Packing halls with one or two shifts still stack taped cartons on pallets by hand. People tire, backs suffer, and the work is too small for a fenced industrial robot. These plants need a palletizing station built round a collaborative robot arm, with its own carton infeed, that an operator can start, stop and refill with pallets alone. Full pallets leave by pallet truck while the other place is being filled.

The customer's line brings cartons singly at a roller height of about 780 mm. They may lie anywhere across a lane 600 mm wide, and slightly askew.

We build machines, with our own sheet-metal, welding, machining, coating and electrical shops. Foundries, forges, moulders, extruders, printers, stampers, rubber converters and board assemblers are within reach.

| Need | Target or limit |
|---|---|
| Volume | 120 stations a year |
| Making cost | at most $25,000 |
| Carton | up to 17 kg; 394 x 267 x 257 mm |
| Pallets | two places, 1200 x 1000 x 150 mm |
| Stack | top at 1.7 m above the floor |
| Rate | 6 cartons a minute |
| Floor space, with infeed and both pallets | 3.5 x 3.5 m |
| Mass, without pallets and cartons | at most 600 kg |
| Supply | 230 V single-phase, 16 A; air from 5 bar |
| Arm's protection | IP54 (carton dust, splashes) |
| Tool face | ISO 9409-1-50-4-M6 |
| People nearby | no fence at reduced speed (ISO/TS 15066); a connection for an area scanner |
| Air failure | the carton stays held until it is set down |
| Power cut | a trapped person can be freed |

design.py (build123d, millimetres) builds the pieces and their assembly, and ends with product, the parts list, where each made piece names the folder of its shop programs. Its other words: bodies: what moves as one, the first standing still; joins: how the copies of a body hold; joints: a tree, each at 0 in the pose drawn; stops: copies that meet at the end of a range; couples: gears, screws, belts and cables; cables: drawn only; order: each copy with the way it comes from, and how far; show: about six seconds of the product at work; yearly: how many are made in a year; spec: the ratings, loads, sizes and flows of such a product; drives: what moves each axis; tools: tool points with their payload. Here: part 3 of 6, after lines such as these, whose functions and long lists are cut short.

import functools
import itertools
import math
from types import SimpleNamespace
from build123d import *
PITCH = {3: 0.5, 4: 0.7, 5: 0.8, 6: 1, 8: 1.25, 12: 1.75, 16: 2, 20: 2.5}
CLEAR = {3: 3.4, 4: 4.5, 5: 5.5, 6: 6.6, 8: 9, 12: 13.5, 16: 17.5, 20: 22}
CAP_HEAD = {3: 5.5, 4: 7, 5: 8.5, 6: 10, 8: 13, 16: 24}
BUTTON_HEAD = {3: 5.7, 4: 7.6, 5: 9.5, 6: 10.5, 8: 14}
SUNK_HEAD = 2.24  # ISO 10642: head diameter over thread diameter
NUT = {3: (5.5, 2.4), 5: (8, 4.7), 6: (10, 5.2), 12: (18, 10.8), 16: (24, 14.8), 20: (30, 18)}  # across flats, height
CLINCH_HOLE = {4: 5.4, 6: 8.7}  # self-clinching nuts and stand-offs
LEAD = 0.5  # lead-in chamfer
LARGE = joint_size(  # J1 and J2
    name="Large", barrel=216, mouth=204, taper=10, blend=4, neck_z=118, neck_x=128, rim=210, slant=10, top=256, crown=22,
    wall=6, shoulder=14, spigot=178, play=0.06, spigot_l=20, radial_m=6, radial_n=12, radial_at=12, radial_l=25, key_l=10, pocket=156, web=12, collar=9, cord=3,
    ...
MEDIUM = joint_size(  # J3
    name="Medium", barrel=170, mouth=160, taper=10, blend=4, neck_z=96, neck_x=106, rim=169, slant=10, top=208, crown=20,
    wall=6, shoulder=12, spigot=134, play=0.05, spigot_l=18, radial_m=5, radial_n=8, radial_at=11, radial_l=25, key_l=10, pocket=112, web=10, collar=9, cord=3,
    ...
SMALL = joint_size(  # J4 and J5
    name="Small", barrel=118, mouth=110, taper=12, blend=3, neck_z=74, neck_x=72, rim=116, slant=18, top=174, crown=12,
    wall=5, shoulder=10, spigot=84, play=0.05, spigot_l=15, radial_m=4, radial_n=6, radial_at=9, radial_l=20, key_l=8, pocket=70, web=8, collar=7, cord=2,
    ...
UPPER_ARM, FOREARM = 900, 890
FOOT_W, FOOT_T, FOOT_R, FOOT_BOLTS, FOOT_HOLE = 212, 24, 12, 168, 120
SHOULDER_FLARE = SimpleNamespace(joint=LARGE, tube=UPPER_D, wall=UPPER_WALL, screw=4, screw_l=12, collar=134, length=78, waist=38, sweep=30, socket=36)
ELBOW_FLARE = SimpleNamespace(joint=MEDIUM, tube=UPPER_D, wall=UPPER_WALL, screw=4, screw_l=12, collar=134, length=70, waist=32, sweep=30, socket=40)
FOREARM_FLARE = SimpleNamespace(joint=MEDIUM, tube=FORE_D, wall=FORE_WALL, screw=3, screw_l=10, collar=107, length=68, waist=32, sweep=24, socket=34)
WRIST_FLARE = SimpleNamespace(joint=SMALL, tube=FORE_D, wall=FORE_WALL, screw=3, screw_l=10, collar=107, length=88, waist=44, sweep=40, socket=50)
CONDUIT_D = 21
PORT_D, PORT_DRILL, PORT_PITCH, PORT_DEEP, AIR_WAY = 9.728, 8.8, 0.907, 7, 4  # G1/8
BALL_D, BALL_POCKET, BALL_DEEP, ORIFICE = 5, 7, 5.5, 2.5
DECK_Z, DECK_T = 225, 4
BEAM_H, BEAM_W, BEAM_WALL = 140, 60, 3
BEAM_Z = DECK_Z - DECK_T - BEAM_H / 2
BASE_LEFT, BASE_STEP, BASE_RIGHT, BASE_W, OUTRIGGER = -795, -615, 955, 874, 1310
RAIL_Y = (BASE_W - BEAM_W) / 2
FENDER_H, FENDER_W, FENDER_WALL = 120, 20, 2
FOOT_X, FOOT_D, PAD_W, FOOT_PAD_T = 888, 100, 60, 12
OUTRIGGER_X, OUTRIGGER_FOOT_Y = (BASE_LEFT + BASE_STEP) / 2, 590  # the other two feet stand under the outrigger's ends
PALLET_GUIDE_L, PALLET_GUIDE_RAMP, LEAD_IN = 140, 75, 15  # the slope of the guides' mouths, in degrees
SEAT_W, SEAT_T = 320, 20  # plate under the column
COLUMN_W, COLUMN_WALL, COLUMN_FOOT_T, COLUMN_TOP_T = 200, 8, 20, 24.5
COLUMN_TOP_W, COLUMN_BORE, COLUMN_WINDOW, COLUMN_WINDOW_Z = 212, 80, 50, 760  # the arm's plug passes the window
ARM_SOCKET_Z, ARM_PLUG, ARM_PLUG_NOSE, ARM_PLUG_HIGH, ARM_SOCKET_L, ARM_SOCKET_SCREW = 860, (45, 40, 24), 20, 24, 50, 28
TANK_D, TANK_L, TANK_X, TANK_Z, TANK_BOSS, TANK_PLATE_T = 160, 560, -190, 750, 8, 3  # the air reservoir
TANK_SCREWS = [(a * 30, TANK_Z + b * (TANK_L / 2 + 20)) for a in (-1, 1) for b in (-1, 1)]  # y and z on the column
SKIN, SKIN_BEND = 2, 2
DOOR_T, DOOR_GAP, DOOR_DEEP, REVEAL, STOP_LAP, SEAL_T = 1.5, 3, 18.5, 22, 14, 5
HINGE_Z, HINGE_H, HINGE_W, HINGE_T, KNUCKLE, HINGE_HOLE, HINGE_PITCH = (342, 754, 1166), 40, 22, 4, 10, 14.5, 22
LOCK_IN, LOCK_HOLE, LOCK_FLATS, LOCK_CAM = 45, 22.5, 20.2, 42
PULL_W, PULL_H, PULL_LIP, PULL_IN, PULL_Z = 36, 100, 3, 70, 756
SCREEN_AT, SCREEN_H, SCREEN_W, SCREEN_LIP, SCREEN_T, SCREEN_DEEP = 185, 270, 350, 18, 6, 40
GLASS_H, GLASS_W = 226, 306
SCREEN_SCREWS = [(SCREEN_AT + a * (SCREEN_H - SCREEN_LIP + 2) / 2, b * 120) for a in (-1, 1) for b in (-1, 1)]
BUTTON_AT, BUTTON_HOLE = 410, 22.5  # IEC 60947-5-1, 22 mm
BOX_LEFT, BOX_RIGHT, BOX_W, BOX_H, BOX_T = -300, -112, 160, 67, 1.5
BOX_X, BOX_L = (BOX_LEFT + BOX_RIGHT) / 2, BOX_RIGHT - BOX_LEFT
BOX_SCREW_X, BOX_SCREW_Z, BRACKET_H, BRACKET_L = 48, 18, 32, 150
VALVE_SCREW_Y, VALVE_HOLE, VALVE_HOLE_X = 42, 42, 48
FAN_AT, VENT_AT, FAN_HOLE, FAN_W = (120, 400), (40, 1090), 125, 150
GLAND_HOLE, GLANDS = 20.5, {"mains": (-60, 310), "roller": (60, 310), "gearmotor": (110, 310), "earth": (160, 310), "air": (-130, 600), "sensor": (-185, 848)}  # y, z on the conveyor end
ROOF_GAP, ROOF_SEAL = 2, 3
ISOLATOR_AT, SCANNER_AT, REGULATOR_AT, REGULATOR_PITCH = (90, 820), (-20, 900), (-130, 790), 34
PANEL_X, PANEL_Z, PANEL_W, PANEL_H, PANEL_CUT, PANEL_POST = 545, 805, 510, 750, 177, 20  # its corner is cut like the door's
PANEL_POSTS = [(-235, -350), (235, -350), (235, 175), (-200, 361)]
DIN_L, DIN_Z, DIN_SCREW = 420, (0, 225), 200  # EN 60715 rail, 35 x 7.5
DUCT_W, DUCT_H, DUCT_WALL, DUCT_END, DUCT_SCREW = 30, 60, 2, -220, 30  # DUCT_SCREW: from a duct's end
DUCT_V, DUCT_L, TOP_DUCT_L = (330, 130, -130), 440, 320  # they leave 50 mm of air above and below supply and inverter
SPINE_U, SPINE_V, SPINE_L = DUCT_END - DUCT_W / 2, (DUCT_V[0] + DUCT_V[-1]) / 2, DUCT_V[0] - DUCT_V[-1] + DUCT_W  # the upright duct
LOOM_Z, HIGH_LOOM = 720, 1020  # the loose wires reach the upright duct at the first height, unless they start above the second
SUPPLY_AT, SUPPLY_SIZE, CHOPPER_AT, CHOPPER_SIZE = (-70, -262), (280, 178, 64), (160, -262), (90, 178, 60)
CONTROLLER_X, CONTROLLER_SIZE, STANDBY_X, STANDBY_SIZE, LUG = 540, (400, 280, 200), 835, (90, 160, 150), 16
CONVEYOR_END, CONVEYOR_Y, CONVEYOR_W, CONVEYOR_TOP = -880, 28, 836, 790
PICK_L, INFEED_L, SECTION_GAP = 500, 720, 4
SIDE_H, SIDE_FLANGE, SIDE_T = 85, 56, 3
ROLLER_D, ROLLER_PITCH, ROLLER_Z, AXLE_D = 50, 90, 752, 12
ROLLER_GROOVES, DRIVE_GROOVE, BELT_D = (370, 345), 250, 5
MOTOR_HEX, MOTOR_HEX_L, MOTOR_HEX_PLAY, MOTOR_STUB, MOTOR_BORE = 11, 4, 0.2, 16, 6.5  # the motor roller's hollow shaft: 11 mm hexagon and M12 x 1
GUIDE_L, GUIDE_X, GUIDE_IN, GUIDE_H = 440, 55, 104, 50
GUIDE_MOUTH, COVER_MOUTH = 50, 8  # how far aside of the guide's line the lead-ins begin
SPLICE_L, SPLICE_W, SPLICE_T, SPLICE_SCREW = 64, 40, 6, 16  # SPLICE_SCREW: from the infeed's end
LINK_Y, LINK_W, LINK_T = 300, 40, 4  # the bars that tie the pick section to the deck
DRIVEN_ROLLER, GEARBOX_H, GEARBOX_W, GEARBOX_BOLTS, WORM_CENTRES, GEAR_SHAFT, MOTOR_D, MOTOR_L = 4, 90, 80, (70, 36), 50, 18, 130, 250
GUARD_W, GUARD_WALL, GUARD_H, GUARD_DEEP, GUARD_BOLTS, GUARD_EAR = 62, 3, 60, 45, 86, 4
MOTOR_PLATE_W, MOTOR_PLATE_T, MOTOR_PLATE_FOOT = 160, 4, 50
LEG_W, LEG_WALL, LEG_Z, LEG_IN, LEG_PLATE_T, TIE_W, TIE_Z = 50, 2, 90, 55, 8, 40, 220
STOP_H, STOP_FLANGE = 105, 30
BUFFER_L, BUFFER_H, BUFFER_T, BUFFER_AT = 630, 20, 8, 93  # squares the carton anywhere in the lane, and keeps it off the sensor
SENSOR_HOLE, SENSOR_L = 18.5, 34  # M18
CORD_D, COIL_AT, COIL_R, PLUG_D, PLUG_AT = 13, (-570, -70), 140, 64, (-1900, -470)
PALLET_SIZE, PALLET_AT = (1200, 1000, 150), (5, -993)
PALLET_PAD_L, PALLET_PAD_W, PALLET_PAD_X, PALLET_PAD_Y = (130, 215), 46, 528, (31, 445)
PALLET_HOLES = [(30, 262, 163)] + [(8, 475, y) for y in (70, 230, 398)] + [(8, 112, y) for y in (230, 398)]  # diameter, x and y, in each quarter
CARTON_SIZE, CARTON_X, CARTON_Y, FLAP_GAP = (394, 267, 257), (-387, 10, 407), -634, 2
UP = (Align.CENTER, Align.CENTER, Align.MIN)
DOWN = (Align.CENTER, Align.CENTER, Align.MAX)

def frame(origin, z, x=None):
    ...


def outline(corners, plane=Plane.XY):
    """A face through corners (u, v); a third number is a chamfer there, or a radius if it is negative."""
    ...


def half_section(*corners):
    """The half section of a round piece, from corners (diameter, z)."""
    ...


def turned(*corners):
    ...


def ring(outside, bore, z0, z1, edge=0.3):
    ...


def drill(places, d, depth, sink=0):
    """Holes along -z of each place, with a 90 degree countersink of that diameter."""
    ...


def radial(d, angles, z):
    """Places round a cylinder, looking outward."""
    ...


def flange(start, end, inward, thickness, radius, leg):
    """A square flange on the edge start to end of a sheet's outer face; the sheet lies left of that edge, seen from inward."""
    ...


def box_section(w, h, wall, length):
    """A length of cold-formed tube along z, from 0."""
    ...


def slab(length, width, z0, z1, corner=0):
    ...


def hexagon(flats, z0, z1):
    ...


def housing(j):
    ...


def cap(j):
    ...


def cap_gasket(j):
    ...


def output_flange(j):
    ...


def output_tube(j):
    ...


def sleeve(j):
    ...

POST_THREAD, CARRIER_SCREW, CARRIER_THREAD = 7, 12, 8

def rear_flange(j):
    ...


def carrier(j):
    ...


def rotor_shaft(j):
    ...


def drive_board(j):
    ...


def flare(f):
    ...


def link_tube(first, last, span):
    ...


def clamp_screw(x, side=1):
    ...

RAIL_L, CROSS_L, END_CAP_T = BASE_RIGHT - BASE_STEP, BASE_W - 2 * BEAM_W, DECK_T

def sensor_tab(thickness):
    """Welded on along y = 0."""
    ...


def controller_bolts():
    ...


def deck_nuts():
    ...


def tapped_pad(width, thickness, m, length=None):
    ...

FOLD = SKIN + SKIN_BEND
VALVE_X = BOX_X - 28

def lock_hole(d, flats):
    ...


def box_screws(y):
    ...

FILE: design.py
def make_valve_cover():
    x, y = BOX_L / 2 - 2 * BOX_T, BOX_W / 2 - 2 * BOX_T
    spots = [Vector(a * x, b * y, BOX_H) for a, b in ((-1, -1), (-1, 1), (1, 1), (1, -1))]
    with BuildPart() as piece:
        add(slab(2 * x, 2 * y, BOX_H - BOX_T, BOX_H))
        for a, b in zip(spots, spots[1:] + spots[:1]):
            add(flange(a + (b - a).normalized() * 0.5, b - (b - a).normalized() * 0.5, (0, 0, -1), BOX_T, BOX_T, BOX_H))
        drill(box_screws(BOX_W / 2), CLEAR[4], BOX_T + 1)
    return piece.part


def make_valve_bracket():
    x, y = BRACKET_L / 2, BOX_W / 2 - BOX_T - FOLD
    with BuildPart() as piece:
        add(slab(2 * x, 2 * y, 0, SKIN))
        for k in (-1, 1):
            add(flange((k * x, k * y, 0), (-k * x, k * y, 0), (0, 0, 1), SKIN, SKIN_BEND, BRACKET_H))
        drill(box_screws(BOX_W / 2 - BOX_T), CLINCH_HOLE[4], SKIN + 1)
        drill([Location((VALVE_HOLE_X, 0, SKIN))], VALVE_HOLE, SKIN + 1)
        drill([Location((VALVE_X - BOX_X, k * VALVE_SCREW_Y, SKIN)) for k in (-1, 1)], CLEAR[4], SKIN + 1)
    return piece.part


def din_screws():
    return [(k * DIN_SCREW, v) for v in DIN_Z for k in (-1, 1)]


def lug_holes(size):
    """The four holes in the lugs above and below a unit on the panel."""
    return [(a * (size[0] / 2 - 15), b * (size[1] + LUG) / 2) for a in (-1, 1) for b in (-1, 1)]


def unit_screws():
    return [(at[0] + u, at[1] + v) for at, size in ((SUPPLY_AT, SUPPLY_SIZE), (CHOPPER_AT, CHOPPER_SIZE)) for u, v in lug_holes(size)]


def duct_length(v):
    return TOP_DUCT_L if v == DUCT_V[0] else DUCT_L


def duct_screws():
    across = [(DUCT_END + u, v) for v in DUCT_V for u in (DUCT_SCREW, duct_length(v) - DUCT_SCREW)]
    return across + [(SPINE_U, SPINE_V + k * (SPINE_L / 2 - DUCT_SCREW)) for k in (-1, 1)]


def panel_nuts():
    return [Location((u, v, SKIN)) for u, v in din_screws() + unit_screws() + duct_screws()]


def make_mounting_panel():
    with BuildPart() as piece:
        u, v = PANEL_W / 2, PANEL_H / 2
        extrude(outline([(-u, -v, -5), (u, -v, -5), (u, v - PANEL_CUT, -5), (u - PANEL_CUT, v, -5), (-u, v, -5)]), SKIN, dir=(0, 0, 1))
        drill([Location((u, v, SKIN)) for u, v in PANEL_POSTS], 7, SKIN + 1)
        drill(panel_nuts(), CLINCH_HOLE[4], SKIN + 1)
    return piece.part


# ================================================================ cabinet: bought pieces
def hinge_leaf(knuckles, pin):
    """Lies along +x on z = 0, its pin along y. The outer leaf carries the pin."""
    along_y = Location((0, 0, KNUCKLE / 2), (-90, 0, 0))
    with BuildPart() as piece:
        with Locations((KNUCKLE / 2 + 0.5, 0, 0)):
            Box(HINGE_W - KNUCKLE / 2 - 0.5, HINGE_H, HINGE_T, align=(Align.MIN, Align.CENTER, Align.MIN))
        for y0, y1 in knuckles:
            with Locations((0, y0, 0.5)):
                Box(KNUCKLE, y1 - y0, HINGE_T - 0.5, align=(Align.MIN, Align.MIN, Align.MIN))
            add(along_y * turned((0, y0), (KNUCKLE - 0.1, y0), (KNUCKLE - 0.1, y1), (0, y1)))
        add(along_y * Cylinder(2 if pin else 2.03, HINGE_H, mode=Mode.PRIVATE), mode=Mode.ADD if pin else Mode.SUBTRACT)
        drill([Location((HINGE_HOLE, k * HINGE_PITCH / 2, HINGE_T)) for k in (-1, 1)], CLEAR[4], HINGE_T + 1, SUNK_HEAD * 4)
    return piece.part


def frame_leaf():
    return hinge_leaf([(-HINGE_H / 2, -8), (8, HINGE_H / 2)], True)


def door_leaf():
    return hinge_leaf([(-7.95, 7.95)], False)


def lock_housing():
    with BuildPart() as piece:
        extrude(lock_hole(22, 20), -18)
        revolve(half_section((0, 0), (28, 0), (28, 5, 2), (0, 5)), Axis.Z)
        drill([Location((0, 0, 5))], 14, 24)
        drill([Location((0, 0, 5))], 17, 4)
    return piece.part


CAM_Z, CAM_T = -REVEAL - SKIN - 0.1, 3


def lock_insert():
    with BuildPart() as piece:
        revolve(half_section((0, CAM_Z), (17, CAM_Z), (17, -18.05), (13.94, -18.05), (13.94, 1.05), (16.9, 1.05), (16.9, 5, LEAD), (0, 5)), Axis.Z)
        add(slab(8, 8, CAM_Z - CAM_T + 0.2, CAM_Z))
        add(slab(2, 12, 2.5, 6), mode=Mode.SUBTRACT)
        drill([frame((0, 0, CAM_Z - CAM_T), (0, 0, -1))], 5, 12)
    return piece.part


def lock_cam():
    with BuildPart() as piece:
        extrude(outline([(-9, -9, -6), (LOCK_CAM, -9, -6), (LOCK_CAM, 9, -6), (-9, 9, -6)], Plane.XY.offset(CAM_Z)), CAM_T, dir=(0, 0, -1))
        chamfer(piece.edges().group_by(Axis.Z)[-1], 1.2)  # draws the door onto its seal
        add(slab(8.06, 8.06, CAM_Z - CAM_T - 1, CAM_Z + 1), mode=Mode.SUBTRACT)
    return piece.part


def barbs(width, height, sheet):
    """Two snap barbs that catch behind a sheet."""
    with BuildPart() as piece:
        extrude(outline([(-width / 2 - 0.8, -sheet - 0.05), (width / 2 + 0.8, -sheet - 0.05), (width / 2, -sheet - 5), (-width / 2, -sheet - 5)], Plane.XZ), height / 2, both=True)
    return piece.part


def door_pull():
    w, h = PULL_W - 2 * PULL_LIP, PULL_H - 2 * PULL_LIP
    with BuildPart() as piece:
        add(slab(PULL_W, PULL_H, 0, 1.5, 3))
        add(slab(w, h, -20, 0, 2))
        add(barbs(w, 20, DOOR_T))
        add(slab(w - 3, h - 3, -18.5, 2, 1), mode=Mode.SUBTRACT)
    return piece.part


def vent(deep, fan):
    w = FAN_HOLE - 0.4
    with BuildPart() as piece:
        add(slab(FAN_W, FAN_W, 0, 6, 6))
        add(slab(w, w, -deep, 0, 2))
        add(barbs(w, 20, SKIN))
        add(slab(w - 4, w - 4, -deep - 1 + 26 * fan, 3), mode=Mode.SUBTRACT)
        with GridLocations(0, 12, 1, 10):
            add(slab(w - 8, 7, 2, 7), mode=Mode.SUBTRACT)
        if fan:
            add(ring(w - 8, 44, -deep - 1, 26 - deep), mode=Mode.SUBTRACT)
            for turn in (0, 90):
                add(Location((0, 0, 0), turn) * slab(w - 2, 5, -deep, 3 - deep))
    return piece.part


def touch_panel():
    with BuildPart() as piece:
        add(slab(SCREEN_H, SCREEN_W, 0, SCREEN_T, 5))
        add(slab(SCREEN_H - 2 * SCREEN_LIP, SCREEN_W - 2 * SCREEN_LIP, -SCREEN_DEEP, 0, 2))
        add(slab(GLASS_H + 2.4, GLASS_W + 2.4, SCREEN_T - 1, SCREEN_T + 1), mode=Mode.SUBTRACT)
        drill([frame((u - SCREEN_AT, y, 0), (0, 0, -1)) for u, y in SCREEN_SCREWS], 4, SCREEN_T - 1)
    return piece.part


def touch_glass():
    return slab(GLASS_H, GLASS_W, SCREEN_T - 1, SCREEN_T)


def panel_device(*head, shank=22, deep=42):
    """A device for a round hole: its head above z = 0, its thread and its terminals below."""
    return turned((0, -deep), (shank - 3, -deep, 1), (shank - 3, -14), (shank, -14, LEAD), (shank, 0), *head)


def push_button():
    return panel_device((29, 0), (29, 9, 1.5), (23, 9), (23, 11, -1), (0, 11))


def stop_button():
    return panel_device((29, 0), (29, 14), (22, 14), (22, 20), (40, 22), (40, 32, -6), (0, 34))


def stop_legend():
    return ring(60, BUTTON_HOLE, 0, 1, 0)


def key_switch():
    with BuildPart() as piece:
        add(panel_device((48, 0), (48, 6, 1), (29, 6), (29, 14, 1.5), (0, 14)))
        add(slab(26, 5, 14, 36, 2))
    return piece.part


def isolator():
    with BuildPart() as piece:
        add(panel_device((56, 0), (56, 12, 2), (0, 12), deep=56))
        add(slab(46, 12, 12, 30, 4))
    return piece.part


def scanner_socket():
    return panel_device((29, 0), (29, 4, 1), (15, 4), (15, 26, 2), (0, 26), deep=24)


def lamp_base():
    return panel_device((50, 0), (50, 22, 1), (0, 22), deep=24)


def lamp_dome():
    return turned((0, 22), (47, 22), (47, 52, -20), (0, 52))


def orange_lamp():
    return panel_device((76, 0), (74, 22, -6), (0, 22), deep=24)


def ring_nut(d):
    with BuildPart() as piece:
        add(hexagon(d + 6, 0, 5))
        Hole(d / 2)
    return piece.part


def gland():
    with BuildPart() as piece:
        revolve(half_section((0, -10), (20, -10, LEAD), (20, 0), (22, 0), (22, 26, -4), (0, 26)), Axis.Z)
        add(hexagon(24, 0, 5))
        drill([Location((0, 0, 26))], 13, 37)
    return piece.part


ELBOW_HIGH, ELBOW_OUT, ELBOW_TURN = 30, 50, 30

def conduit_elbow():
    outlet = frame((0, 0, ELBOW_HIGH), (1, 0, 0))
    with BuildPart() as piece:
        revolve(half_section((0, -12), (32, -12, LEAD), (32, 0), (42, 0), (42, ELBOW_HIGH + 20, -8), (0, ELBOW_HIGH + 20)), Axis.Z)
        add(outlet * turned((0, 0), (32, 0), (32, 26), (37, 26), (37, ELBOW_OUT, 2), (0, ELBOW_OUT)))
        drill([frame((0, 0, -12), (0, 0, -1))], 26, ELBOW_HIGH + 26)
        drill([outlet * Location((0, 0, ELBOW_OUT))], CONDUIT_D + 1, ELBOW_OUT)
    return piece.part


def regulator():
    """Filter-regulator on its bracket; y is up, z out of the wall."""
    upright = Location((0, 0, 30), (-90, 0, 0))
    with BuildPart() as piece:
        add(Location((0, 20, 0)) * slab(50, 44, 0, 2, 3))
        add(slab(42, 42, 2, 51, 4))
        add(upright * turned((0, -95), (38, -95, -12), (38, -20), (30, -20), (30, 21), (20, 21), (20, 52, 2), (0, 52)))
        add(ring(40, 2, 51, 64, 0.5))
        drill([Location((k * REGULATOR_PITCH / 2, 34, 2)) for k in (-1, 1)], CLEAR[4], 3)
    return piece.part


def valve_island():
    with BuildPart() as piece:
        add(slab(56, 2 * VALVE_SCREW_Y + 14, 0, 6, 3))
        add(slab(56, 66, 6, 24, 2))
        with GridLocations(0, 16, 1, 3):
            add(slab(80, 15, 24, 54, 2))
        drill([Location((0, k * VALVE_SCREW_Y, 6)) for k in (-1, 1)], CLEAR[4], 7)
    return piece.part


def tank_ports():
    """Inlet, outlet and pressure switch; z = 0 is the reservoir's middle."""
    d = TANK_D + 2 * TANK_BOSS
    return radial(d, [225], GLANDS["air"][1] - TANK_Z) + [Location((0, 0, TANK_L / 2 + TANK_BOSS))] + radial(d, [135], TANK_L / 2 - 80)


def reservoir():
    """It stands along z, on a plate toward +x, with its drain below."""
    r, end, back = TANK_D / 2, TANK_L / 2, frame((-COLUMN_W / 2 - TANK_X, 0, 0), (-1, 0, 0), (0, 0, 1))
    with BuildPart() as piece:
        revolve(half_section((0, -end - 18), (16, -end - 18, 1), (16, -end), (TANK_D, -end, 40), (TANK_D, end, 40), (0, end)), Axis.Z)
        add(back * slab(TANK_L + 64, r + 4, 0, TANK_PLATE_T, 6))
        add([back * Location((k * end / 2, 0, 0)) * slab(40, r / 2, 0, r / 4) for k in (-1, 1)])
        add([at * turned((0, -TANK_BOSS - 3), (20, -TANK_BOSS - 3), (20, 0, LEAD), (0, 0)) for at in tank_ports()])
        revolve(half_section((0, 2 - end), (TANK_D - 4, 2 - end, 39), (TANK_D - 4, end - 2, 39), (0, end - 2)), Axis.Z, mode=Mode.SUBTRACT)
        drill(tank_ports(), PORT_D, TANK_BOSS + 4)
        drill([back * Location((z - TANK_Z, y, TANK_PLATE_T)) for y, z in TANK_SCREWS], CLEAR[6], TANK_PLATE_T + 1)
    return piece.part


def plug_nose(play=0):
    """A cut corner keys it. z runs into the socket."""
    w, h = ARM_PLUG[1] / 2 - 2 + play, ARM_PLUG[2] / 2 - 2 + play
    return extrude(outline([(-w, -h, 5), (w, -h), (w, h), (-w, h)]), ARM_PLUG_NOSE + play, dir=(0, 0, 1), mode=Mode.PRIVATE)


PLUG_MOUTH, LATCH_AT = frame((0, 0, ARM_PLUG_HIGH), (1, 0, 0), (0, 1, 0)), 8


def arm_socket():
    """It lies on z = 0, and its mouth is x = 0."""
    with BuildPart() as piece:
        with Locations((ARM_SOCKET_L / 2, 0, 0)):
            add([slab(20, 2 * ARM_SOCKET_SCREW + 12, 0, 3, 3), slab(ARM_SOCKET_L, ARM_PLUG[1], 0, ARM_PLUG_HIGH + ARM_PLUG[2] / 2, 1)])
        add(PLUG_MOUTH * plug_nose(0.1), mode=Mode.SUBTRACT)
        add(Location((LATCH_AT + 3, 0, ARM_PLUG_HIGH)) * slab(6, 11, 0, ARM_PLUG[2]), mode=Mode.SUBTRACT)
        drill([Location((ARM_SOCKET_L / 2, k * ARM_SOCKET_SCREW, 3)) for k in (-1, 1)], CLEAR[4], 4)
    return piece.part


def arm_plug():
    """Its latch catches in the socket's window, through which a finger frees it."""
    length, width, height = ARM_PLUG
    top = height / 2 - 2
    with BuildPart() as piece:
        add([slab(width, height, -length, 0, 3), plug_nose()])
        extrude(outline([(top, LATCH_AT + 0.05), (top + 0.8, LATCH_AT + 0.05), (top, LATCH_AT + 5)], Plane.YZ), 5, both=True)
    return piece.part


def grommet(hole, wall, bore=None):
    bore = bore or hole - 5
    return turned((bore, 2, LEAD), (hole + 6, 2, LEAD), (hole + 6, 0), (hole + 0.4, 0), (hole + 0.4, -wall), (hole + 1.6, -wall), (hole, -wall - 2), (bore, -wall - 2, LEAD))


def roof_seal():
    """Round the arm plate, where it passes the roof."""
    with BuildPart() as piece:
        add(slab(COLUMN_TOP_W + 2 * ROOF_SEAL, COLUMN_TOP_W + 2 * ROOF_SEAL, -8, 2, FOOT_R + ROOF_SEAL))
        add(slab(COLUMN_TOP_W, COLUMN_TOP_W, -9, 3, FOOT_R), mode=Mode.SUBTRACT)
    return piece.part


def duct(length, windows=()):
    """A slotted wiring duct along x; its fingers are broken out where other ducts or the loom meet it (place, side)."""
    with BuildPart() as piece:
        add(slab(length, DUCT_W, 0, DUCT_H))
        add(slab(length + 2, DUCT_W - 2 * DUCT_WALL, DUCT_WALL, DUCT_H + 1), mode=Mode.SUBTRACT)
        with GridLocations(20, 0, int(length / 20) - 1, 1):
            add(slab(6, DUCT_W + 2, 12, DUCT_H + 1), mode=Mode.SUBTRACT)
        for x, side in windows:
            add(Location((x, side * DUCT_W / 2, 0)) * slab(DUCT_W + 2, DUCT_W / 2, DUCT_WALL, DUCT_H + 1), mode=Mode.SUBTRACT)
        drill([Location((k * (length / 2 - DUCT_SCREW), 0, DUCT_WALL)) for k in (-1, 1)], CLEAR[4], DUCT_WALL + 1)
    return piece.part


def upright_duct():
    return duct(SPINE_L, [(v - SPINE_V, -1) for v in DUCT_V] + [(LOOM_Z - PANEL_Z - SPINE_V, 1)])


def din_rail():
    half = [(13.5, 0), (13.5, 6.5), (17.5, 6.5), (17.5, 7.5), (12.5, 7.5), (12.5, 1)]
    with BuildPart() as piece:
        extrude(outline(half + [(-y, z) for y, z in half[::-1]], Plane.YZ), DIN_L / 2, both=True)
        drill([Location((k * DIN_SCREW, 0, 1)) for k in (-1, 1)], CLEAR[4], 2)
    return piece.part


def din_device(width, height, deep, count):
    """A housing with terminal shoulders, hooked behind the lips of the rail."""
    half = [(17.6, 7.5), (17.6, 6.45), (16.9, 6.45), (17.6, 3), (height / 2, 3), (height / 2, 0.7 * deep), (height / 4, 0.7 * deep), (height / 4, deep)]
    with BuildPart() as piece:
        extrude(outline(half + [(-y, z) for y, z in half[::-1]], Plane.YZ), width / 2, both=True)
        with Locations((0, 0, 0.7 * deep)):
            with GridLocations(width / count, 0.8 * height, count, 2):
                Cylinder(min(2.5, 0.4 * width / count), 5, align=DOWN, mode=Mode.SUBTRACT)
    return piece.part


def lugged_unit(size, holes, hole, lugs):
    """A ventilated case on a base that stands out as lugs."""
    with BuildPart() as piece:
        add(slab(size[0] + 2 * LUG * lugs[0], size[1] + 2 * LUG * lugs[1], 0, 2, 3))
        add(slab(size[0], size[1], 2, size[2], 3))
        with GridLocations(14, 0, int(size[0] / 14) - 2, 1):
            add(slab(5, size[1] / 2, size[2] - 2, size[2] + 1), mode=Mode.SUBTRACT)
        drill([Location((u, v, 2)) for u, v in holes], hole, 3)
    return piece.part


def controller():
    return lugged_unit(CONTROLLER_SIZE, [(x - CONTROLLER_X, y) for x, y in controller_bolts()], CLEAR[6], (1, 0))


def panel_unit(size, m=4):
    return lugged_unit(size, lug_holes(size), CLEAR[m], (0, 1))


CLIP_HIGH = 10


def cable_clip():
    """Its cable runs along x."""
    with BuildPart() as piece:
        add(slab(20, 20, 0, 2, 2))
        add(slab(8, 13, 2, CLIP_HIGH + 6.5))
        drill([frame((4, 0, CLIP_HIGH), (1, 0, 0))], 9, 9)
    return piece.part


# ================================================================ conveyor
SIDE_Z, LEG_Y = CONVEYOR_TOP - SIDE_H, (CONVEYOR_W - SIDE_FLANGE) / 2 - 3
AXLE_L, SHELL_L, AXLE_THREAD = CONVEYOR_W - 2 * SIDE_T, CONVEYOR_W - 40, 15
BELT_R = ROLLER_D / 2 - BELT_D / 2
LEG_L, TIE_L = SIDE_Z - LEG_Z, 2 * LEG_Y - LEG_W


def roller_places(length):
    count = length // ROLLER_PITCH
    return [ROLLER_PITCH * (k - (count - 1) / 2) for k in range(count)]


def conveyor_side(length):
    """Its outer face is y = 0, its flange's underside z = 0."""
    with BuildPart() as piece:
        with Locations((0, 0, 2 * SIDE_T)):
            Box(length, SIDE_T, SIDE_H - 2 * SIDE_T, align=(Align.CENTER, Align.MIN, Align.MIN))
        add(flange((length / 2, 0, 2 * SIDE_T), (-length / 2, 0, 2 * SIDE_T), (0, 1, 0), SIDE_T, SIDE_T, SIDE_FLANGE + 4))
        drill([frame((x, 0, ROLLER_Z - SIDE_Z), (0, -1, 0)) for x in roller_places(length)], CLEAR[6], SIDE_T + 1)
    return piece.part


def make_pick_side():
    return conveyor_side(PICK_L)


def make_motor_side():
    """The pick section's far side. The motor roller's hexagon slides into a slot from the open end, whose flanks take its torque."""
    x, z, half = roller_places(PICK_L)[-1], ROLLER_Z - SIDE_Z, (MOTOR_HEX + MOTOR_HEX_PLAY) / 2
    corner = half / math.cos(math.radians(30))
    with BuildPart() as piece:
        add(conveyor_side(PICK_L))
        extrude(outline([(x - corner, z), (x - corner / 2, z - half), (PICK_L, z - half), (PICK_L, z + half), (x - corner / 2, z + half)], Plane.XZ), SIDE_T, dir=(0, 1, 0), mode=Mode.SUBTRACT)
    return piece.part


def make_infeed_side():
    with BuildPart() as piece:
        add(conveyor_side(INFEED_L))
        drill([Location((k * (INFEED_L / 2 - SPLICE_SCREW), CONVEYOR_W / 2 - LEG_Y, SIDE_T)) for k in (-1, 1)], CLEAR[6], SIDE_T + 1)
    return piece.part


SPLICE_HOLE = Location((-SECTION_GAP / 2 - SPLICE_SCREW, 0, SPLICE_T))


def make_splice_plate():
    """Welded onto the pick section's flange, and screwed to the infeed's."""
    with BuildPart() as piece:
        add(slab(SPLICE_L, SPLICE_W, 0, SPLICE_T, 4))
        drill([SPLICE_HOLE], 6, SPLICE_T + 1)
    return piece.part


LINK_START = CONVEYOR_END - LEG_IN + TIE_W / 2


def make_base_link():
    """Welded to the tie at x = 0."""
    hole, end = OUTRIGGER_X - LINK_START, OUTRIGGER_X - LINK_START + LINK_W / 2
    with BuildPart() as piece:
        extrude(outline([(0, -LINK_W / 2), (end, -LINK_W / 2, -8), (end, LINK_W / 2, -8), (0, LINK_W / 2)]), LINK_T, dir=(0, 0, 1))
        drill([Location((hole, 0, LINK_T))], CLEAR[6], LINK_T + 1)
    return piece.part


def make_conveyor_leg():
    return box_section(LEG_W, LEG_W, LEG_WALL, LEG_L)


def make_conveyor_tie():
    return box_section(TIE_W, TIE_W, LEG_WALL, TIE_L)


STRETCHER_L = INFEED_L - 2 * LEG_IN - LEG_W


def make_conveyor_stretcher():
    return box_section(TIE_W, TIE_W, LEG_WALL, STRETCHER_L)


def make_leg_plate():
    return tapped_pad(LEG_W, LEG_PLATE_T, 12)


SENSOR_AT = (-240, 34)


def make_carton_stop():
    with BuildPart() as piece:
        x, fold = CONVEYOR_W / 2, 2 * SIDE_T - STOP_H / 2
        extrude(outline([(-x, fold), (x, fold), (x, STOP_H / 2, -3), (-x, STOP_H / 2, -3)]), SIDE_T, dir=(0, 0, 1))
        add(flange((-x, fold, 0), (x, fold, 0), (0, 0, 1), SIDE_T, SIDE_T, STOP_FLANGE))
        drill([Location((*SENSOR_AT, SIDE_T))], SENSOR_HOLE, SIDE_T + 1)
    return piece.part


def make_lane_tab():
    return sensor_tab(SIDE_T)


def stop_buffer():
    return slab(BUFFER_L, BUFFER_H, 0, BUFFER_T, 2)


def sensor():
    return turned((0, -SENSOR_L), (18, -SENSOR_L, 1), (18, 0), (22, 0), (22, 2, LEAD), (0, 2))


def make_side_guide():
    """Keeps the cartons off the belts, and covers those that lie under it; the belts slip at about 40 N. Upstream its wall is bent aside as a lead-in."""
    fold, start, run = GUIDE_IN - 2 * SIDE_T, -GUIDE_L / 2, GUIDE_MOUTH / math.tan(math.radians(LEAD_IN))
    with BuildPart() as piece:
        extrude(outline([(start - run, 0, -3), (GUIDE_L / 2, 0), (GUIDE_L / 2, fold), (start, fold), (start - run, fold - GUIDE_MOUTH, -3)]), SIDE_T, dir=(0, 0, 1))
        add(flange((GUIDE_L / 2, fold, 0), (start, fold, 0), (0, 0, 1), SIDE_T, SIDE_T, GUIDE_H))
        with BuildSketch(Plane((start, fold, 3 * SIDE_T))):
            with BuildLine():
                bend = CenterArc((0, 0), 1.5 * SIDE_T, 90, LEAD_IN)
                PolarLine(bend @ 1, math.hypot(run, GUIDE_MOUTH), 180 + LEAD_IN)
            trace(line_width=SIDE_T)
        extrude(amount=GUIDE_H - 3 * SIDE_T, dir=(0, 0, 1))
    return piece.part


def make_belt_cover():
    """Covers the pick section's belts; its edge carries the guide's line on to the stop."""
    x, run = PICK_L / 2, COVER_MOUTH / math.tan(math.radians(LEAD_IN))
    with BuildPart() as piece:
        extrude(outline([(-x, 0), (x, 0), (x, GUIDE_IN), (run - x, GUIDE_IN, -20), (-x, GUIDE_IN - COVER_MOUTH, -2)]), SIDE_T, dir=(0, 0, 1))
    return piece.part


def gearbox_bolts(z):
    return [Location((a * GEARBOX_BOLTS[0] / 2, b * GEARBOX_BOLTS[1] / 2, z)) for a in (-1, 1) for b in (-1, 1)]


def make_motor_plate():
    """An angle under the side's flange; its origin is on the gearmotor's shaft."""
    x, top = MOTOR_PLATE_W / 2, SIDE_Z - ROLLER_Z + ROLLER_PITCH - 2 * MOTOR_PLATE_T
    with BuildPart() as piece:
        extrude(outline([(-x, -GEARBOX_H / 2, -5), (x, -GEARBOX_H / 2, -5), (x, top), (-x, top)]), MOTOR_PLATE_T, dir=(0, 0, 1))
        add(flange((x, top, 0), (-x, top, 0), (0, 0, 1), MOTOR_PLATE_T, MOTOR_PLATE_T, MOTOR_PLATE_FOOT))
        drill(gearbox_bolts(MOTOR_PLATE_T), CLEAR[6], MOTOR_PLATE_T + 1)
    return piece.part


GEARBOX_FACE = CONVEYOR_W / 2 - SIDE_FLANGE - 4
GEARBOX_THREAD, PULLEY_Z, PULLEY_W = 12, DRIVE_GROOVE - GEARBOX_FACE, 20
MOTOR_TERMINAL = frame((WORM_CENTRES - MOTOR_D / 2 - 22, -GEARBOX_H / 2 - 120, -GEARBOX_W / 2), (0, -1, 0))


GUARD = frame((0, 0, -GEARBOX_W), (0, 0, -1), (-1, 0, 0))


def guard_holes(z):
    return [Location((k * GUARD_BOLTS / 2, 0, z)) for k in (-1, 1)]


def guard_bolts(z=0):
    return [GUARD * at for at in guard_holes(z)]


def make_pulley_guard():
    """Open toward the gearbox, and at the top for the belt."""
    with BuildPart() as piece:
        add(slab(GUARD_BOLTS + 18, 20, 0, GUARD_EAR, 6))
        for wall, mode in ((0, Mode.ADD), (GUARD_WALL, Mode.SUBTRACT)):
            r = GUARD_W / 2 - wall
            with BuildSketch():
                Circle(r)
                Rectangle(2 * r, GUARD_H, align=(Align.CENTER, Align.MIN))
            extrude(amount=GUARD_DEEP - wall, mode=mode)
        drill(guard_holes(GUARD_EAR), CLEAR[6], GUARD_EAR + 1)
    return piece.part


def gearmotor():
    """The worm gearbox bears on z = 0; its motor hangs along -y."""
    upright = frame((WORM_CENTRES, -GEARBOX_H / 2, -GEARBOX_W / 2), (0, -1, 0))
    with BuildPart() as piece:
        add(Location((15, 0, 0)) * slab(140, GEARBOX_H, -GEARBOX_W, 0, 8))
        add(upright * turned((0, 0), (56, 0), (56, 10), (120, 10, 1), (120, 20), (MOTOR_D, 20, -4), (MOTOR_D, MOTOR_L - 70), (MOTOR_D + 8, MOTOR_L - 70), (MOTOR_D + 8, MOTOR_L, -14), (0, MOTOR_L)))
        add(MOTOR_TERMINAL * slab(60, 60, -80, 0, 5))
        add(shaft_outline(0.06), mode=Mode.SUBTRACT)
        drill(gearbox_bolts(0) + guard_bolts(), 6, GEARBOX_THREAD)
    return piece.part


def shaft_outline(play=0):
    wheel, end = -GEARBOX_W / 2, PULLEY_Z - PULLEY_W / 2
    return turned((0, end), (GEAR_SHAFT + play, end, LEAD), (GEAR_SHAFT + play, wheel - 10 - play), (70 + play, wheel - 10 - play), (70 + play, wheel + 10 + play),
                  (GEAR_SHAFT + play, wheel + 10 + play), (GEAR_SHAFT + play, -8 + play), (0, -8 + play))


def shaft_key(play=0):
    return Location((GEAR_SHAFT / 2, 0, PULLEY_Z)) * slab(5 + 2 * play, 6 + play, -PULLEY_W / 2 - play, PULLEY_W / 2 + play)


def gearmotor_shaft():
    with BuildPart() as piece:
        add([shaft_outline(), shaft_key()])
    return piece.part


def groove(z, d=ROLLER_D):
    return [(d, z - 4), (d - 2 * BELT_D, z - 2), (d - 2 * BELT_D, z + 2), (d, z + 4)]


def drive_pulley():
    z0, z1, bore = PULLEY_Z - PULLEY_W / 2, PULLEY_Z + PULLEY_W / 2, GEAR_SHAFT - 0.06
    with BuildPart() as piece:
        revolve(half_section((bore, z0, LEAD), (ROLLER_D, z0, LEAD), *groove(PULLEY_Z), (ROLLER_D, z1, LEAD), (bore, z1, LEAD)), Axis.Z)
        add(shaft_key(0.05), mode=Mode.SUBTRACT)
    return piece.part


def roller_shell(*more_grooves):
    """A tube with rolled grooves."""
    end, bore = SHELL_L / 2, AXLE_D + 0.06
    outside, inside = ([corner for z in sorted(ROLLER_GROOVES + more_grooves) for corner in groove(z, d)] for d in (ROLLER_D, ROLLER_D - 3))
    return turned((bore, -end), (ROLLER_D, -end, 2), *outside, (ROLLER_D, end, 2), (bore, end), (bore, end - 15), (ROLLER_D - 3, end - 15), *inside[::-1], (ROLLER_D - 3, 15 - end), (bore, 15 - end))


def axle_end():
    end, shell = AXLE_L / 2, SHELL_L / 2 + 0.1
    return [(AXLE_D, shell), (AXLE_D + 4, shell), (AXLE_D + 4, shell + 2), (AXLE_D, shell + 2), (AXLE_D, end, LEAD), (6, end), (6, end - AXLE_THREAD), (0, end - AXLE_THREAD)]


def roller_axle():
    return turned(*axle_end(), *[(c[0], -c[1], *c[2:]) for c in axle_end()[::-1]])


MOTOR_END = -AXLE_L / 2 - MOTOR_STUB


def motor_axle():
    """At the motor's end a shoulder meets the side, a hexagon passes it, and the cable leaves through the threaded stub."""
    end, shell = -AXLE_L / 2, -SHELL_L / 2 - 0.1
    with BuildPart() as piece:
        revolve(half_section(*axle_end(), (0, end), (AXLE_D + 6, end), (AXLE_D + 6, shell), (AXLE_D, shell)), Axis.Z)
        add([hexagon(MOTOR_HEX, end - MOTOR_HEX_L, end), turned((0, MOTOR_END), (AXLE_D, MOTOR_END, LEAD), (AXLE_D, end - MOTOR_HEX_L), (0, end - MOTOR_HEX_L))])
        drill([frame((0, 0, MOTOR_END), (0, 0, -1))], MOTOR_BORE, 80)
    return piece.part


def round_belt():
    with BuildPart() as piece:
        with BuildLine() as path:
            Line((0, -BELT_R), (ROLLER_PITCH, -BELT_R))
            ThreePointArc((ROLLER_PITCH, -BELT_R), (ROLLER_PITCH + BELT_R, 0), (ROLLER_PITCH, BELT_R))
            Line((ROLLER_PITCH, BELT_R), (0, BELT_R))
            ThreePointArc((0, BELT_R), (-BELT_R, 0), (0, -BELT_R))
        with BuildSketch(Plane(origin=(0, -BELT_R, 0), z_dir=(1, 0, 0))):
            Circle(BELT_D / 2)
        sweep(path=path.line)
    return piece.part


def mains_plug():
    """IEC 60309, 16 A; the cord enters at z = 0."""
    with BuildPart() as piece:
        revolve(half_section((0, 0), (30, 0, 2), (34, 22), (54, 40), (PLUG_D, 40, 1), (PLUG_D, 100, 1), (56, 100), (56, 136, LEAD), (50, 136), (50, 100), (0, 100)), Axis.Z)
        with Locations((0, 0, 100)):
            with PolarLocations(16, 5):
                Cylinder(2.5, 32, align=UP)
    return piece.part


# ================================================================ what the station works on
def carton():
    with BuildPart() as piece:
        Box(*CARTON_SIZE, align=UP)
        chamfer(piece.edges(), 2)
        add(slab(CARTON_SIZE[0] - 8, CARTON_SIZE[1] - 8, 4, CARTON_SIZE[2] - 4), mode=Mode.SUBTRACT)
        add(slab(CARTON_SIZE[0] + 2, FLAP_GAP, CARTON_SIZE[2] - FLAP_GAP, CARTON_SIZE[2] + 1), mode=Mode.SUBTRACT)
    return piece.part


def pallet_pad_places(long):
    return [Location((x, k * y, PALLET_SIZE[2] - 3)) for x in ([0] if long else [-PALLET_PAD_X, PALLET_PAD_X]) for y in PALLET_PAD_Y for k in (-1, 1)]


def pallet():
    length, width, height = PALLET_SIZE
    with BuildPart() as piece:
        add(slab(length, width, 0, height, 30))
        fillet(piece.edges().group_by(Axis.Z)[-1], 6)
        with Locations((length / 4 - 40, 0), (40 - length / 4, 0)):
            add(slab(340, width + 2, -1, height - 40), mode=Mode.SUBTRACT)
        with Locations((0, width / 4 - 30), (0, 30 - width / 4)):
            add(slab(length + 2, 280, 25, height - 40), mode=Mode.SUBTRACT)
        add([at * pallet_pad(long, 4) for long in (False, True) for at in pallet_pad_places(long)], mode=Mode.SUBTRACT)
        for d, x, y in PALLET_HOLES:
            drill([Location((a * x, b * y, height)) for a in (-1, 1) for b in (-1, 1)], d, 41)
    return piece.part


def pallet_pad(long, thickness=3):
    return slab(PALLET_PAD_L[long], PALLET_PAD_W, 0, thickness, 4)


# ================================================================ standard parts
def with_key(shape, top, flats, deep):
    with BuildPart() as piece:
        add(shape)
        add(hexagon(flats, top - deep, top + 1), mode=Mode.SUBTRACT)
    return piece.part


def cap_screw(m, length):
    return with_key(turned((0, -length), (m, -length, 0.1 * m), (m, 0), (CAP_HEAD[m], 0), (CAP_HEAD[m], m, 0.1 * m), (0, m)), m, 0.8 * m, 0.55 * m)


def button_screw(m, length):
    head, high = BUTTON_HEAD[m], 0.55 * m
    return with_key(turned((0, -length), (m, -length, 0.1 * m), (m, 0), (head, 0), (head, 0.1 * m), (0.75 * head, 0.75 * high), (0.48 * head, high), (0, high)), high, 0.6 * m, 0.3 * m)


def sunk_screw(m, length):
    return with_key(turned((0, -length), (m, -length, 0.1 * m), (m, (1 - SUNK_HEAD) * m / 2), (SUNK_HEAD * m, 0), (0, 0)), 0, 0.62 * m, 0.4 * m)


def set_screw(m, length):
    return with_key(turned((0, -length), (m, -length, 0.12 * m), (m, 0), (0, 0)), 0, 0.5 * m, 0.6 * m)


def hex_bolt(m, length):
    with BuildPart() as piece:
        revolve(half_section((0, -length), (m, -length, 0.6), (m, 0), (0, 0)), Axis.Z)
        add(hexagon(NUT[m][0], 0, 0.625 * m))
    return piece.part


def nut(m, high=None):
    with BuildPart() as piece:
        add(hexagon(NUT[m][0], 0, high or NUT[m][1]))
        Hole(m / 2)
    return piece.part


WASHER_T, LOCK_WASHER_T, AXLE_WASHER_T, AXLE_NUT = 3, 0.7, 2.5, 6


def washer():
    return ring(30, 17, 0, WASHER_T, 0)


def axle_washer():
    return ring(24, 13, 0, AXLE_WASHER_T, 0)


def lock_washer():
    return ring(11, 6.4, 0, LOCK_WASHER_T, 0)


def dowel(d, length):
    return turned((0, 0), (d, 0, 0.1 * d), (d, length, 0.1 * d), (0, length))


def clinch_nut(m):
    body, high = {4: (7.9, 2), 6: (11, 4)}[m]
    return turned((m, -0.9), (CLINCH_HOLE[m], -0.9), (CLINCH_HOLE[m], 0), (body, 0), (body, high), (m, high))


def standoff():
    return ring(CLINCH_HOLE[6], 6, 0, SKIN + PANEL_POST, 0)


STUD_FLANGE, EARTH_STUD_L = 1, 12


def earth_stud():
    return turned((0, 0), (7.5, 0), (7.5, STUD_FLANGE), (6, STUD_FLANGE), (6, EARTH_STUD_L, 0.6), (0, EARTH_STUD_L))


def earth_lug():
    with BuildPart() as piece:
        add(ring(12, 6.4, 0, 1, 0))
        with Locations((4, 0, 0)):
            Box(16, 6, 1, align=(Align.MIN, Align.CENTER, Align.MIN))
        with Locations((12, 0, 0)):
            Box(8, 6, 5, align=(Align.MIN, Align.CENTER, Align.MIN))
    return piece.part


STUD = 6


def spacer(length):
    """Male-female, M3: it stands on z = 0, its stud below."""
    with BuildPart() as piece:
        add(hexagon(5.5, 0, length))
        revolve(half_section((0, -STUD), (3, -STUD, 0.3), (3, 0), (0, 0)), Axis.Z)
        drill([Location((0, 0, length))], 3, POST_THREAD)
    return piece.part


def ball():
    with BuildPart() as piece:
        Sphere(BALL_D / 2)
    return piece.part


# ================================================================ the made pieces of each size
def make_large_housing():
    return housing(LARGE)


def make_large_cap():
    return cap(LARGE)


def make_large_cap_gasket():
    return cap_gasket(LARGE)


def make_large_output_flange():
    return output_flange(LARGE)


def make_large_output_tube():
    return output_tube(LARGE)


def make_large_motor_sleeve():
    return sleeve(LARGE)


def make_large_rear_flange():
    return rear_flange(LARGE)


def make_large_drive_carrier():
    return carrier(LARGE)


def make_large_rotor_shaft():
    return rotor_shaft(LARGE)


def make_medium_housing():
    return housing(MEDIUM)


def make_medium_cap():
    return cap(MEDIUM)


def make_medium_cap_gasket():
    return cap_gasket(MEDIUM)


def make_medium_output_flange():
    return output_flange(MEDIUM)


def make_medium_output_tube():
    return output_tube(MEDIUM)


def make_medium_motor_sleeve():
    return sleeve(MEDIUM)


def make_medium_rear_flange():
    return rear_flange(MEDIUM)


def make_medium_drive_carrier():
    return carrier(MEDIUM)


def make_medium_rotor_shaft():
    return rotor_shaft(MEDIUM)


def make_small_housing():
    return housing(SMALL)


def make_small_cap():
    return cap(SMALL)


def make_small_cap_gasket():
    return cap_gasket(SMALL)


def make_small_output_flange():
    return output_flange(SMALL)


def make_small_output_tube():
    return output_tube(SMALL)


def make_small_motor_sleeve():
    return sleeve(SMALL)


def make_small_rear_flange():
    return rear_flange(SMALL)


def make_small_drive_carrier():
    return carrier(SMALL)


def make_small_rotor_shaft():
    return rotor_shaft(SMALL)


def make_large_drive():
    return drive_board(LARGE)


def make_medium_drive():
    return drive_board(MEDIUM)


def make_small_drive():
    return drive_board(SMALL)


def make_upper_tube():
    return link_tube(SHOULDER_FLARE, ELBOW_FLARE, UPPER_ARM)


def make_forearm_tube():
    return link_tube(FOREARM_FLARE, WRIST_FLARE, FOREARM)


def make_shoulder_flare():
    return flare(SHOULDER_FLARE)


def make_elbow_flare():
    return flare(ELBOW_FLARE)


def make_forearm_flare():
    return flare(FOREARM_FLARE)


def make_wrist_flare():
    return flare(WRIST_FLARE)


# ================================================================ where each piece sits, what holds it, and when it goes in
PIECES, PLACES, BODIES, JOINS, ORDER, JOINTS, COUPLES, DRIVES, STOPS, CABLES = {}, {}, {"frame": []}, [], [], [], [], [], [], []
X, Y, Z = Vector(1, 0, 0), Vector(0, 1, 0), Vector(0, 0, 1)
HERE, FLIP, EARTH_LUGS = Location(), Location((0, 0, 0), (180, 0, 0)), []
PALE, BLACK, GREY = "#c9c9c6 paint", "#1c1c1e paint", "#9b9a95 paint"


def made(name, material, finish):
    PIECES[name] = {"folder": name.lower().replace(" ", "_"), "material": material, "finish": finish}


def bought(name, sold_as, finish, grams, material="steel", **more):
    PIECES[name] = {"bought": sold_as, "finish": finish, "material": material, "grams": round(grams, 1), **more}


def standard(name, sold_as, **more):
    PIECES[name] = {"bought": sold_as, **more}
    return name


def thread(male, d, start, end, pitch=None):
    return {"male": male, "d": d, "pitch": pitch or PITCH[d], "from": list(start), "to": list(end)}


def spot(place, x=0, y=0, z=0):
    return (place * Location((x, y, z))).position


def way(place, x=0, y=0, z=1):
    return (spot(place, x, y, z) - place.position).normalized()


def lift(z):
    return Location((0, 0, z))


def copy(piece, place, body="frame"):
    PLACES.setdefault(piece, []).append(place)
    BODIES.setdefault(body, []).append(name := f"{piece}-{len(PLACES[piece])}")
    return name


def put(steps, names, side=None, travel=60, **more):
    steps.append({"put": names if isinstance(names, list) else [names], **({"from": list(side), "travel": travel} if side else {}), **more})


def fit(steps, piece, place, body="frame", side=None, travel=60, join=None):
    """Adds a copy, the step that puts it in, and its join (other copy, kind)."""
    put(steps, name := copy(piece, place, body), side, travel)
    if join:
        JOINS.append([name, *join])
    return name


def fit_all(steps, piece, places, body="frame", travel=40, join=None):
    """Copies that each go in along their own z; those that share a direction share a step."""
    names, ways = [copy(piece, at, body) for at in places], {}
    for name, at in zip(names, places):
        ways.setdefault(tuple(round(v, 6) for v in way(at)), []).append(name)
    for side, some in ways.items():
        put(steps, some, side, travel)
    JOINS.extend([name, *join] for name in names if join)
    return names


def screws(steps, kind, m, length, places, body="frame", black=False, travel=None):
    norm = {"Cap screw": "ISO4762", "Button screw": "ISO7380", "Sunk screw": "ISO10642", "Hex bolt": "ISO4017", "Set screw": "ISO4026"}[kind]
    piece = standard(f"{'Black ' + kind.lower() if black else kind} M{m}x{length}", f"{norm} M{m}x{length}", finish="blackened steel" if black else "zinc steel")
    return fit_all(steps, piece, places, body, travel or length + 3)


def shut_clamp(steps, place, x, body):
    """The nut and the screw that draw a conduit's clamp shut."""
    fit_all(steps, standard("Nut M3", "ISO4032 M3"), [place * clamp_screw(x, -1)], body, 25)
    screws(steps, "Cap screw", 3, 10, [place * clamp_screw(x)], body, travel=30)


def group(name):
    """Steps of something that is built aside."""
    ORDER.append({"group": name, "steps": (steps := [])})
    return steps


def weld(first, *others):
    JOINS.extend([first, other, "weld"] for other in others)

def clinch(steps, places, sheet, thickness, body="frame", m=4):
    fit_all(steps, standard(f"Clinch nut M{m}", f"CLINCH M{m}"), [at * lift(-thickness) * FLIP for at in places], body, 6, (sheet, "press"))


def in_panel(steps, piece, place, d=22, sheet=SKIN, with_it=None):
    put(steps, [copy(name, place) for name in (piece, with_it) if name], way(place), 60)
    fit_all(steps, f"Ring nut M{d}", [place * lift(-sheet) * FLIP], travel=58)


STUD_THREAD = {"threads": [thread(True, 6, (0, 0, STUD_FLANGE), (0, 0, EARTH_STUD_L))]}
bought("Earth stud", "weld stud ISO 13918 M6 x 12", "zinc steel", 3, **STUD_THREAD)
bought("Stainless earth stud", "weld stud ISO 13918 M6 x 12, A2", "stainless steel", 3, "stainless steel 304", **STUD_THREAD)
bought("Earth lug", "ring terminal M6 for 6 mm2", "brass", 3, "copper")
bought("Lock washer", "toothed lock washer DIN 6798 A 6.4", "zinc steel", 0.4)


def earth_point(steps, place, sheet, body="frame", stud="Earth stud"):
    """A stud of its own, masked from the coating, for each piece of touchable steel. Its lug points along x."""
    fit_all(steps, stud, [place], body, 20, (sheet, "weld"))
    for piece, z in (("Earth lug", 0), ("Lock washer", 1), (standard("Nut M6", "ISO4032 M6"), 1 + LOCK_WASHER_T)):
        fit_all(steps, piece, [place * lift(STUD_FLANGE + z)], body, 20)
    EARTH_LUGS.append((body, place * frame((20, 0, STUD_FLANGE + 3), X)))


def cable(d, finish, *through):
    CABLES.append({"d": d, "finish": finish, "through": [[body, list(at), list(Vector(side).normalized())] for body, at, side in through]})


def carried(body, place, *points):
    return [(body, spot(place, *p)) for p in points]


def fixed(*points):
    return [("frame", Vector(*p)) for p in points]


def straight(d, *runs):
    """A way in straight runs between corners (body, point), with bends of four diameters."""
    corners = [corner for run in runs for corner in run]
    legs = [b[1] - a[1] for a, b in zip(corners, corners[1:])]
    wanted = [0] + [4 * d * math.tan(math.radians(a.get_angle(b)) / 2) for a, b in zip(legs, legs[1:])] + [0]
    share = [min(1, leg.length / max(a + b, 1e-6)) for leg, a, b in zip(legs, wanted, wanted[1:])]
    through = [(*corners[0], legs[0])]
    for k, (body, at) in enumerate(corners[1:-1], 1):
        for leg, side in ((legs[k - 1], -1), (legs[k], 1)):
            point = at + leg.normalized() * (side * wanted[k] * min(share[k - 1], share[k]))
            if (point - through[-1][1]).length > 1 and (point - corners[-1][1]).length > 1:
                through.append((body, point, leg))
    return through + [(*corners[-1], legs[-1])]


def hanging(*through):
    """A way that hangs free through points (body, point), some with a direction."""
    spots = [Vector(*p[1]) for p in through]
    return [(p[0], spots[k], p[2] if len(p) > 2 else (spots[k + 1] - spots[k]).normalized() + (spots[k] - spots[k - 1]).normalized()) for k, p in enumerate(through)]


def laid(d, finish, *runs):
    cable(d, finish, *straight(d, *runs))


# ---------------------------------------------------------------- base frame, MIG welded
for name in ("Base rail", "Cross beam", "Outrigger beam", "Long fender", "Short fender", "Pallet stop", "Deck", "Column seat", "Foot pad", "Outrigger pad", "Pallet buffer", "Pallet guide", "Sensor tab",
             "Column", "Column foot", "Gusset"):
    made(name, "mild steel S235", BLACK)
made("Arm plate", "mild steel S235", BLACK)
bought("Levelling foot", "levelling foot 100 mm, M20 x 100, with rubber pad", "chrome", 620, threads=[thread(True, 20, (0, 0, 42), (0, 0, 125))])

steps = group("base frame")
deck = fit(steps, "Deck", lift(DECK_Z - DECK_T))
clinch(steps, [lift(DECK_Z - DECK_T) * at for at in deck_nuts()], deck, DECK_T, m=6)
beams = [fit(steps, "Outrigger beam", frame((x, -OUTRIGGER / 2, BEAM_Z), Y, -X), side=-Z, travel=160) for x in (BASE_LEFT + BEAM_W / 2, BASE_STEP - BEAM_W / 2)]
rails = [fit(steps, "Base rail", frame((BASE_STEP, k * RAIL_Y, BEAM_Z), X, Y), side=-Z, travel=160, join=(beams[1], "weld")) for k in (-1, 1)]
seat = fit(steps, "Column seat", lift(DECK_Z - DECK_T - SEAT_T), side=-Z, travel=160, join=(deck, "weld"))
crosses = [fit(steps, "Cross beam", frame((x, -CROSS_L / 2, BEAM_Z), Y, -X), side=-Z, travel=160) for x in (-(SEAT_W + BEAM_W) / 2, (SEAT_W + BEAM_W) / 2, BASE_RIGHT - BEAM_W / 2)]
weld(deck, *beams, *rails, *crosses)
weld(seat, *crosses[:2])
for rail in rails:
    weld(rail, *crosses)
for k in (-1, 1):
    weld(fit(steps, "Pallet stop", frame(((BASE_LEFT + BASE_STEP) / 2, k * OUTRIGGER / 2, BEAM_Z + DECK_T / 2), Y * k, X), side=Y * k), *beams)
fit(steps, "Long fender", frame((BASE_LEFT - FENDER_W / 2, -OUTRIGGER / 2 - END_CAP_T, DECK_Z - FENDER_H / 2), Y, -X), side=-X, join=(beams[0], "weld"))
fit(steps, "Short fender", frame((BASE_RIGHT + FENDER_W / 2, -BASE_W / 2, DECK_Z - FENDER_H / 2), Y, -X), side=X, join=(crosses[2], "weld"))
PAD_Z = BEAM_Z - BEAM_H / 2 - FOOT_PAD_T
FEET, PALLET_SENSORS = [], []
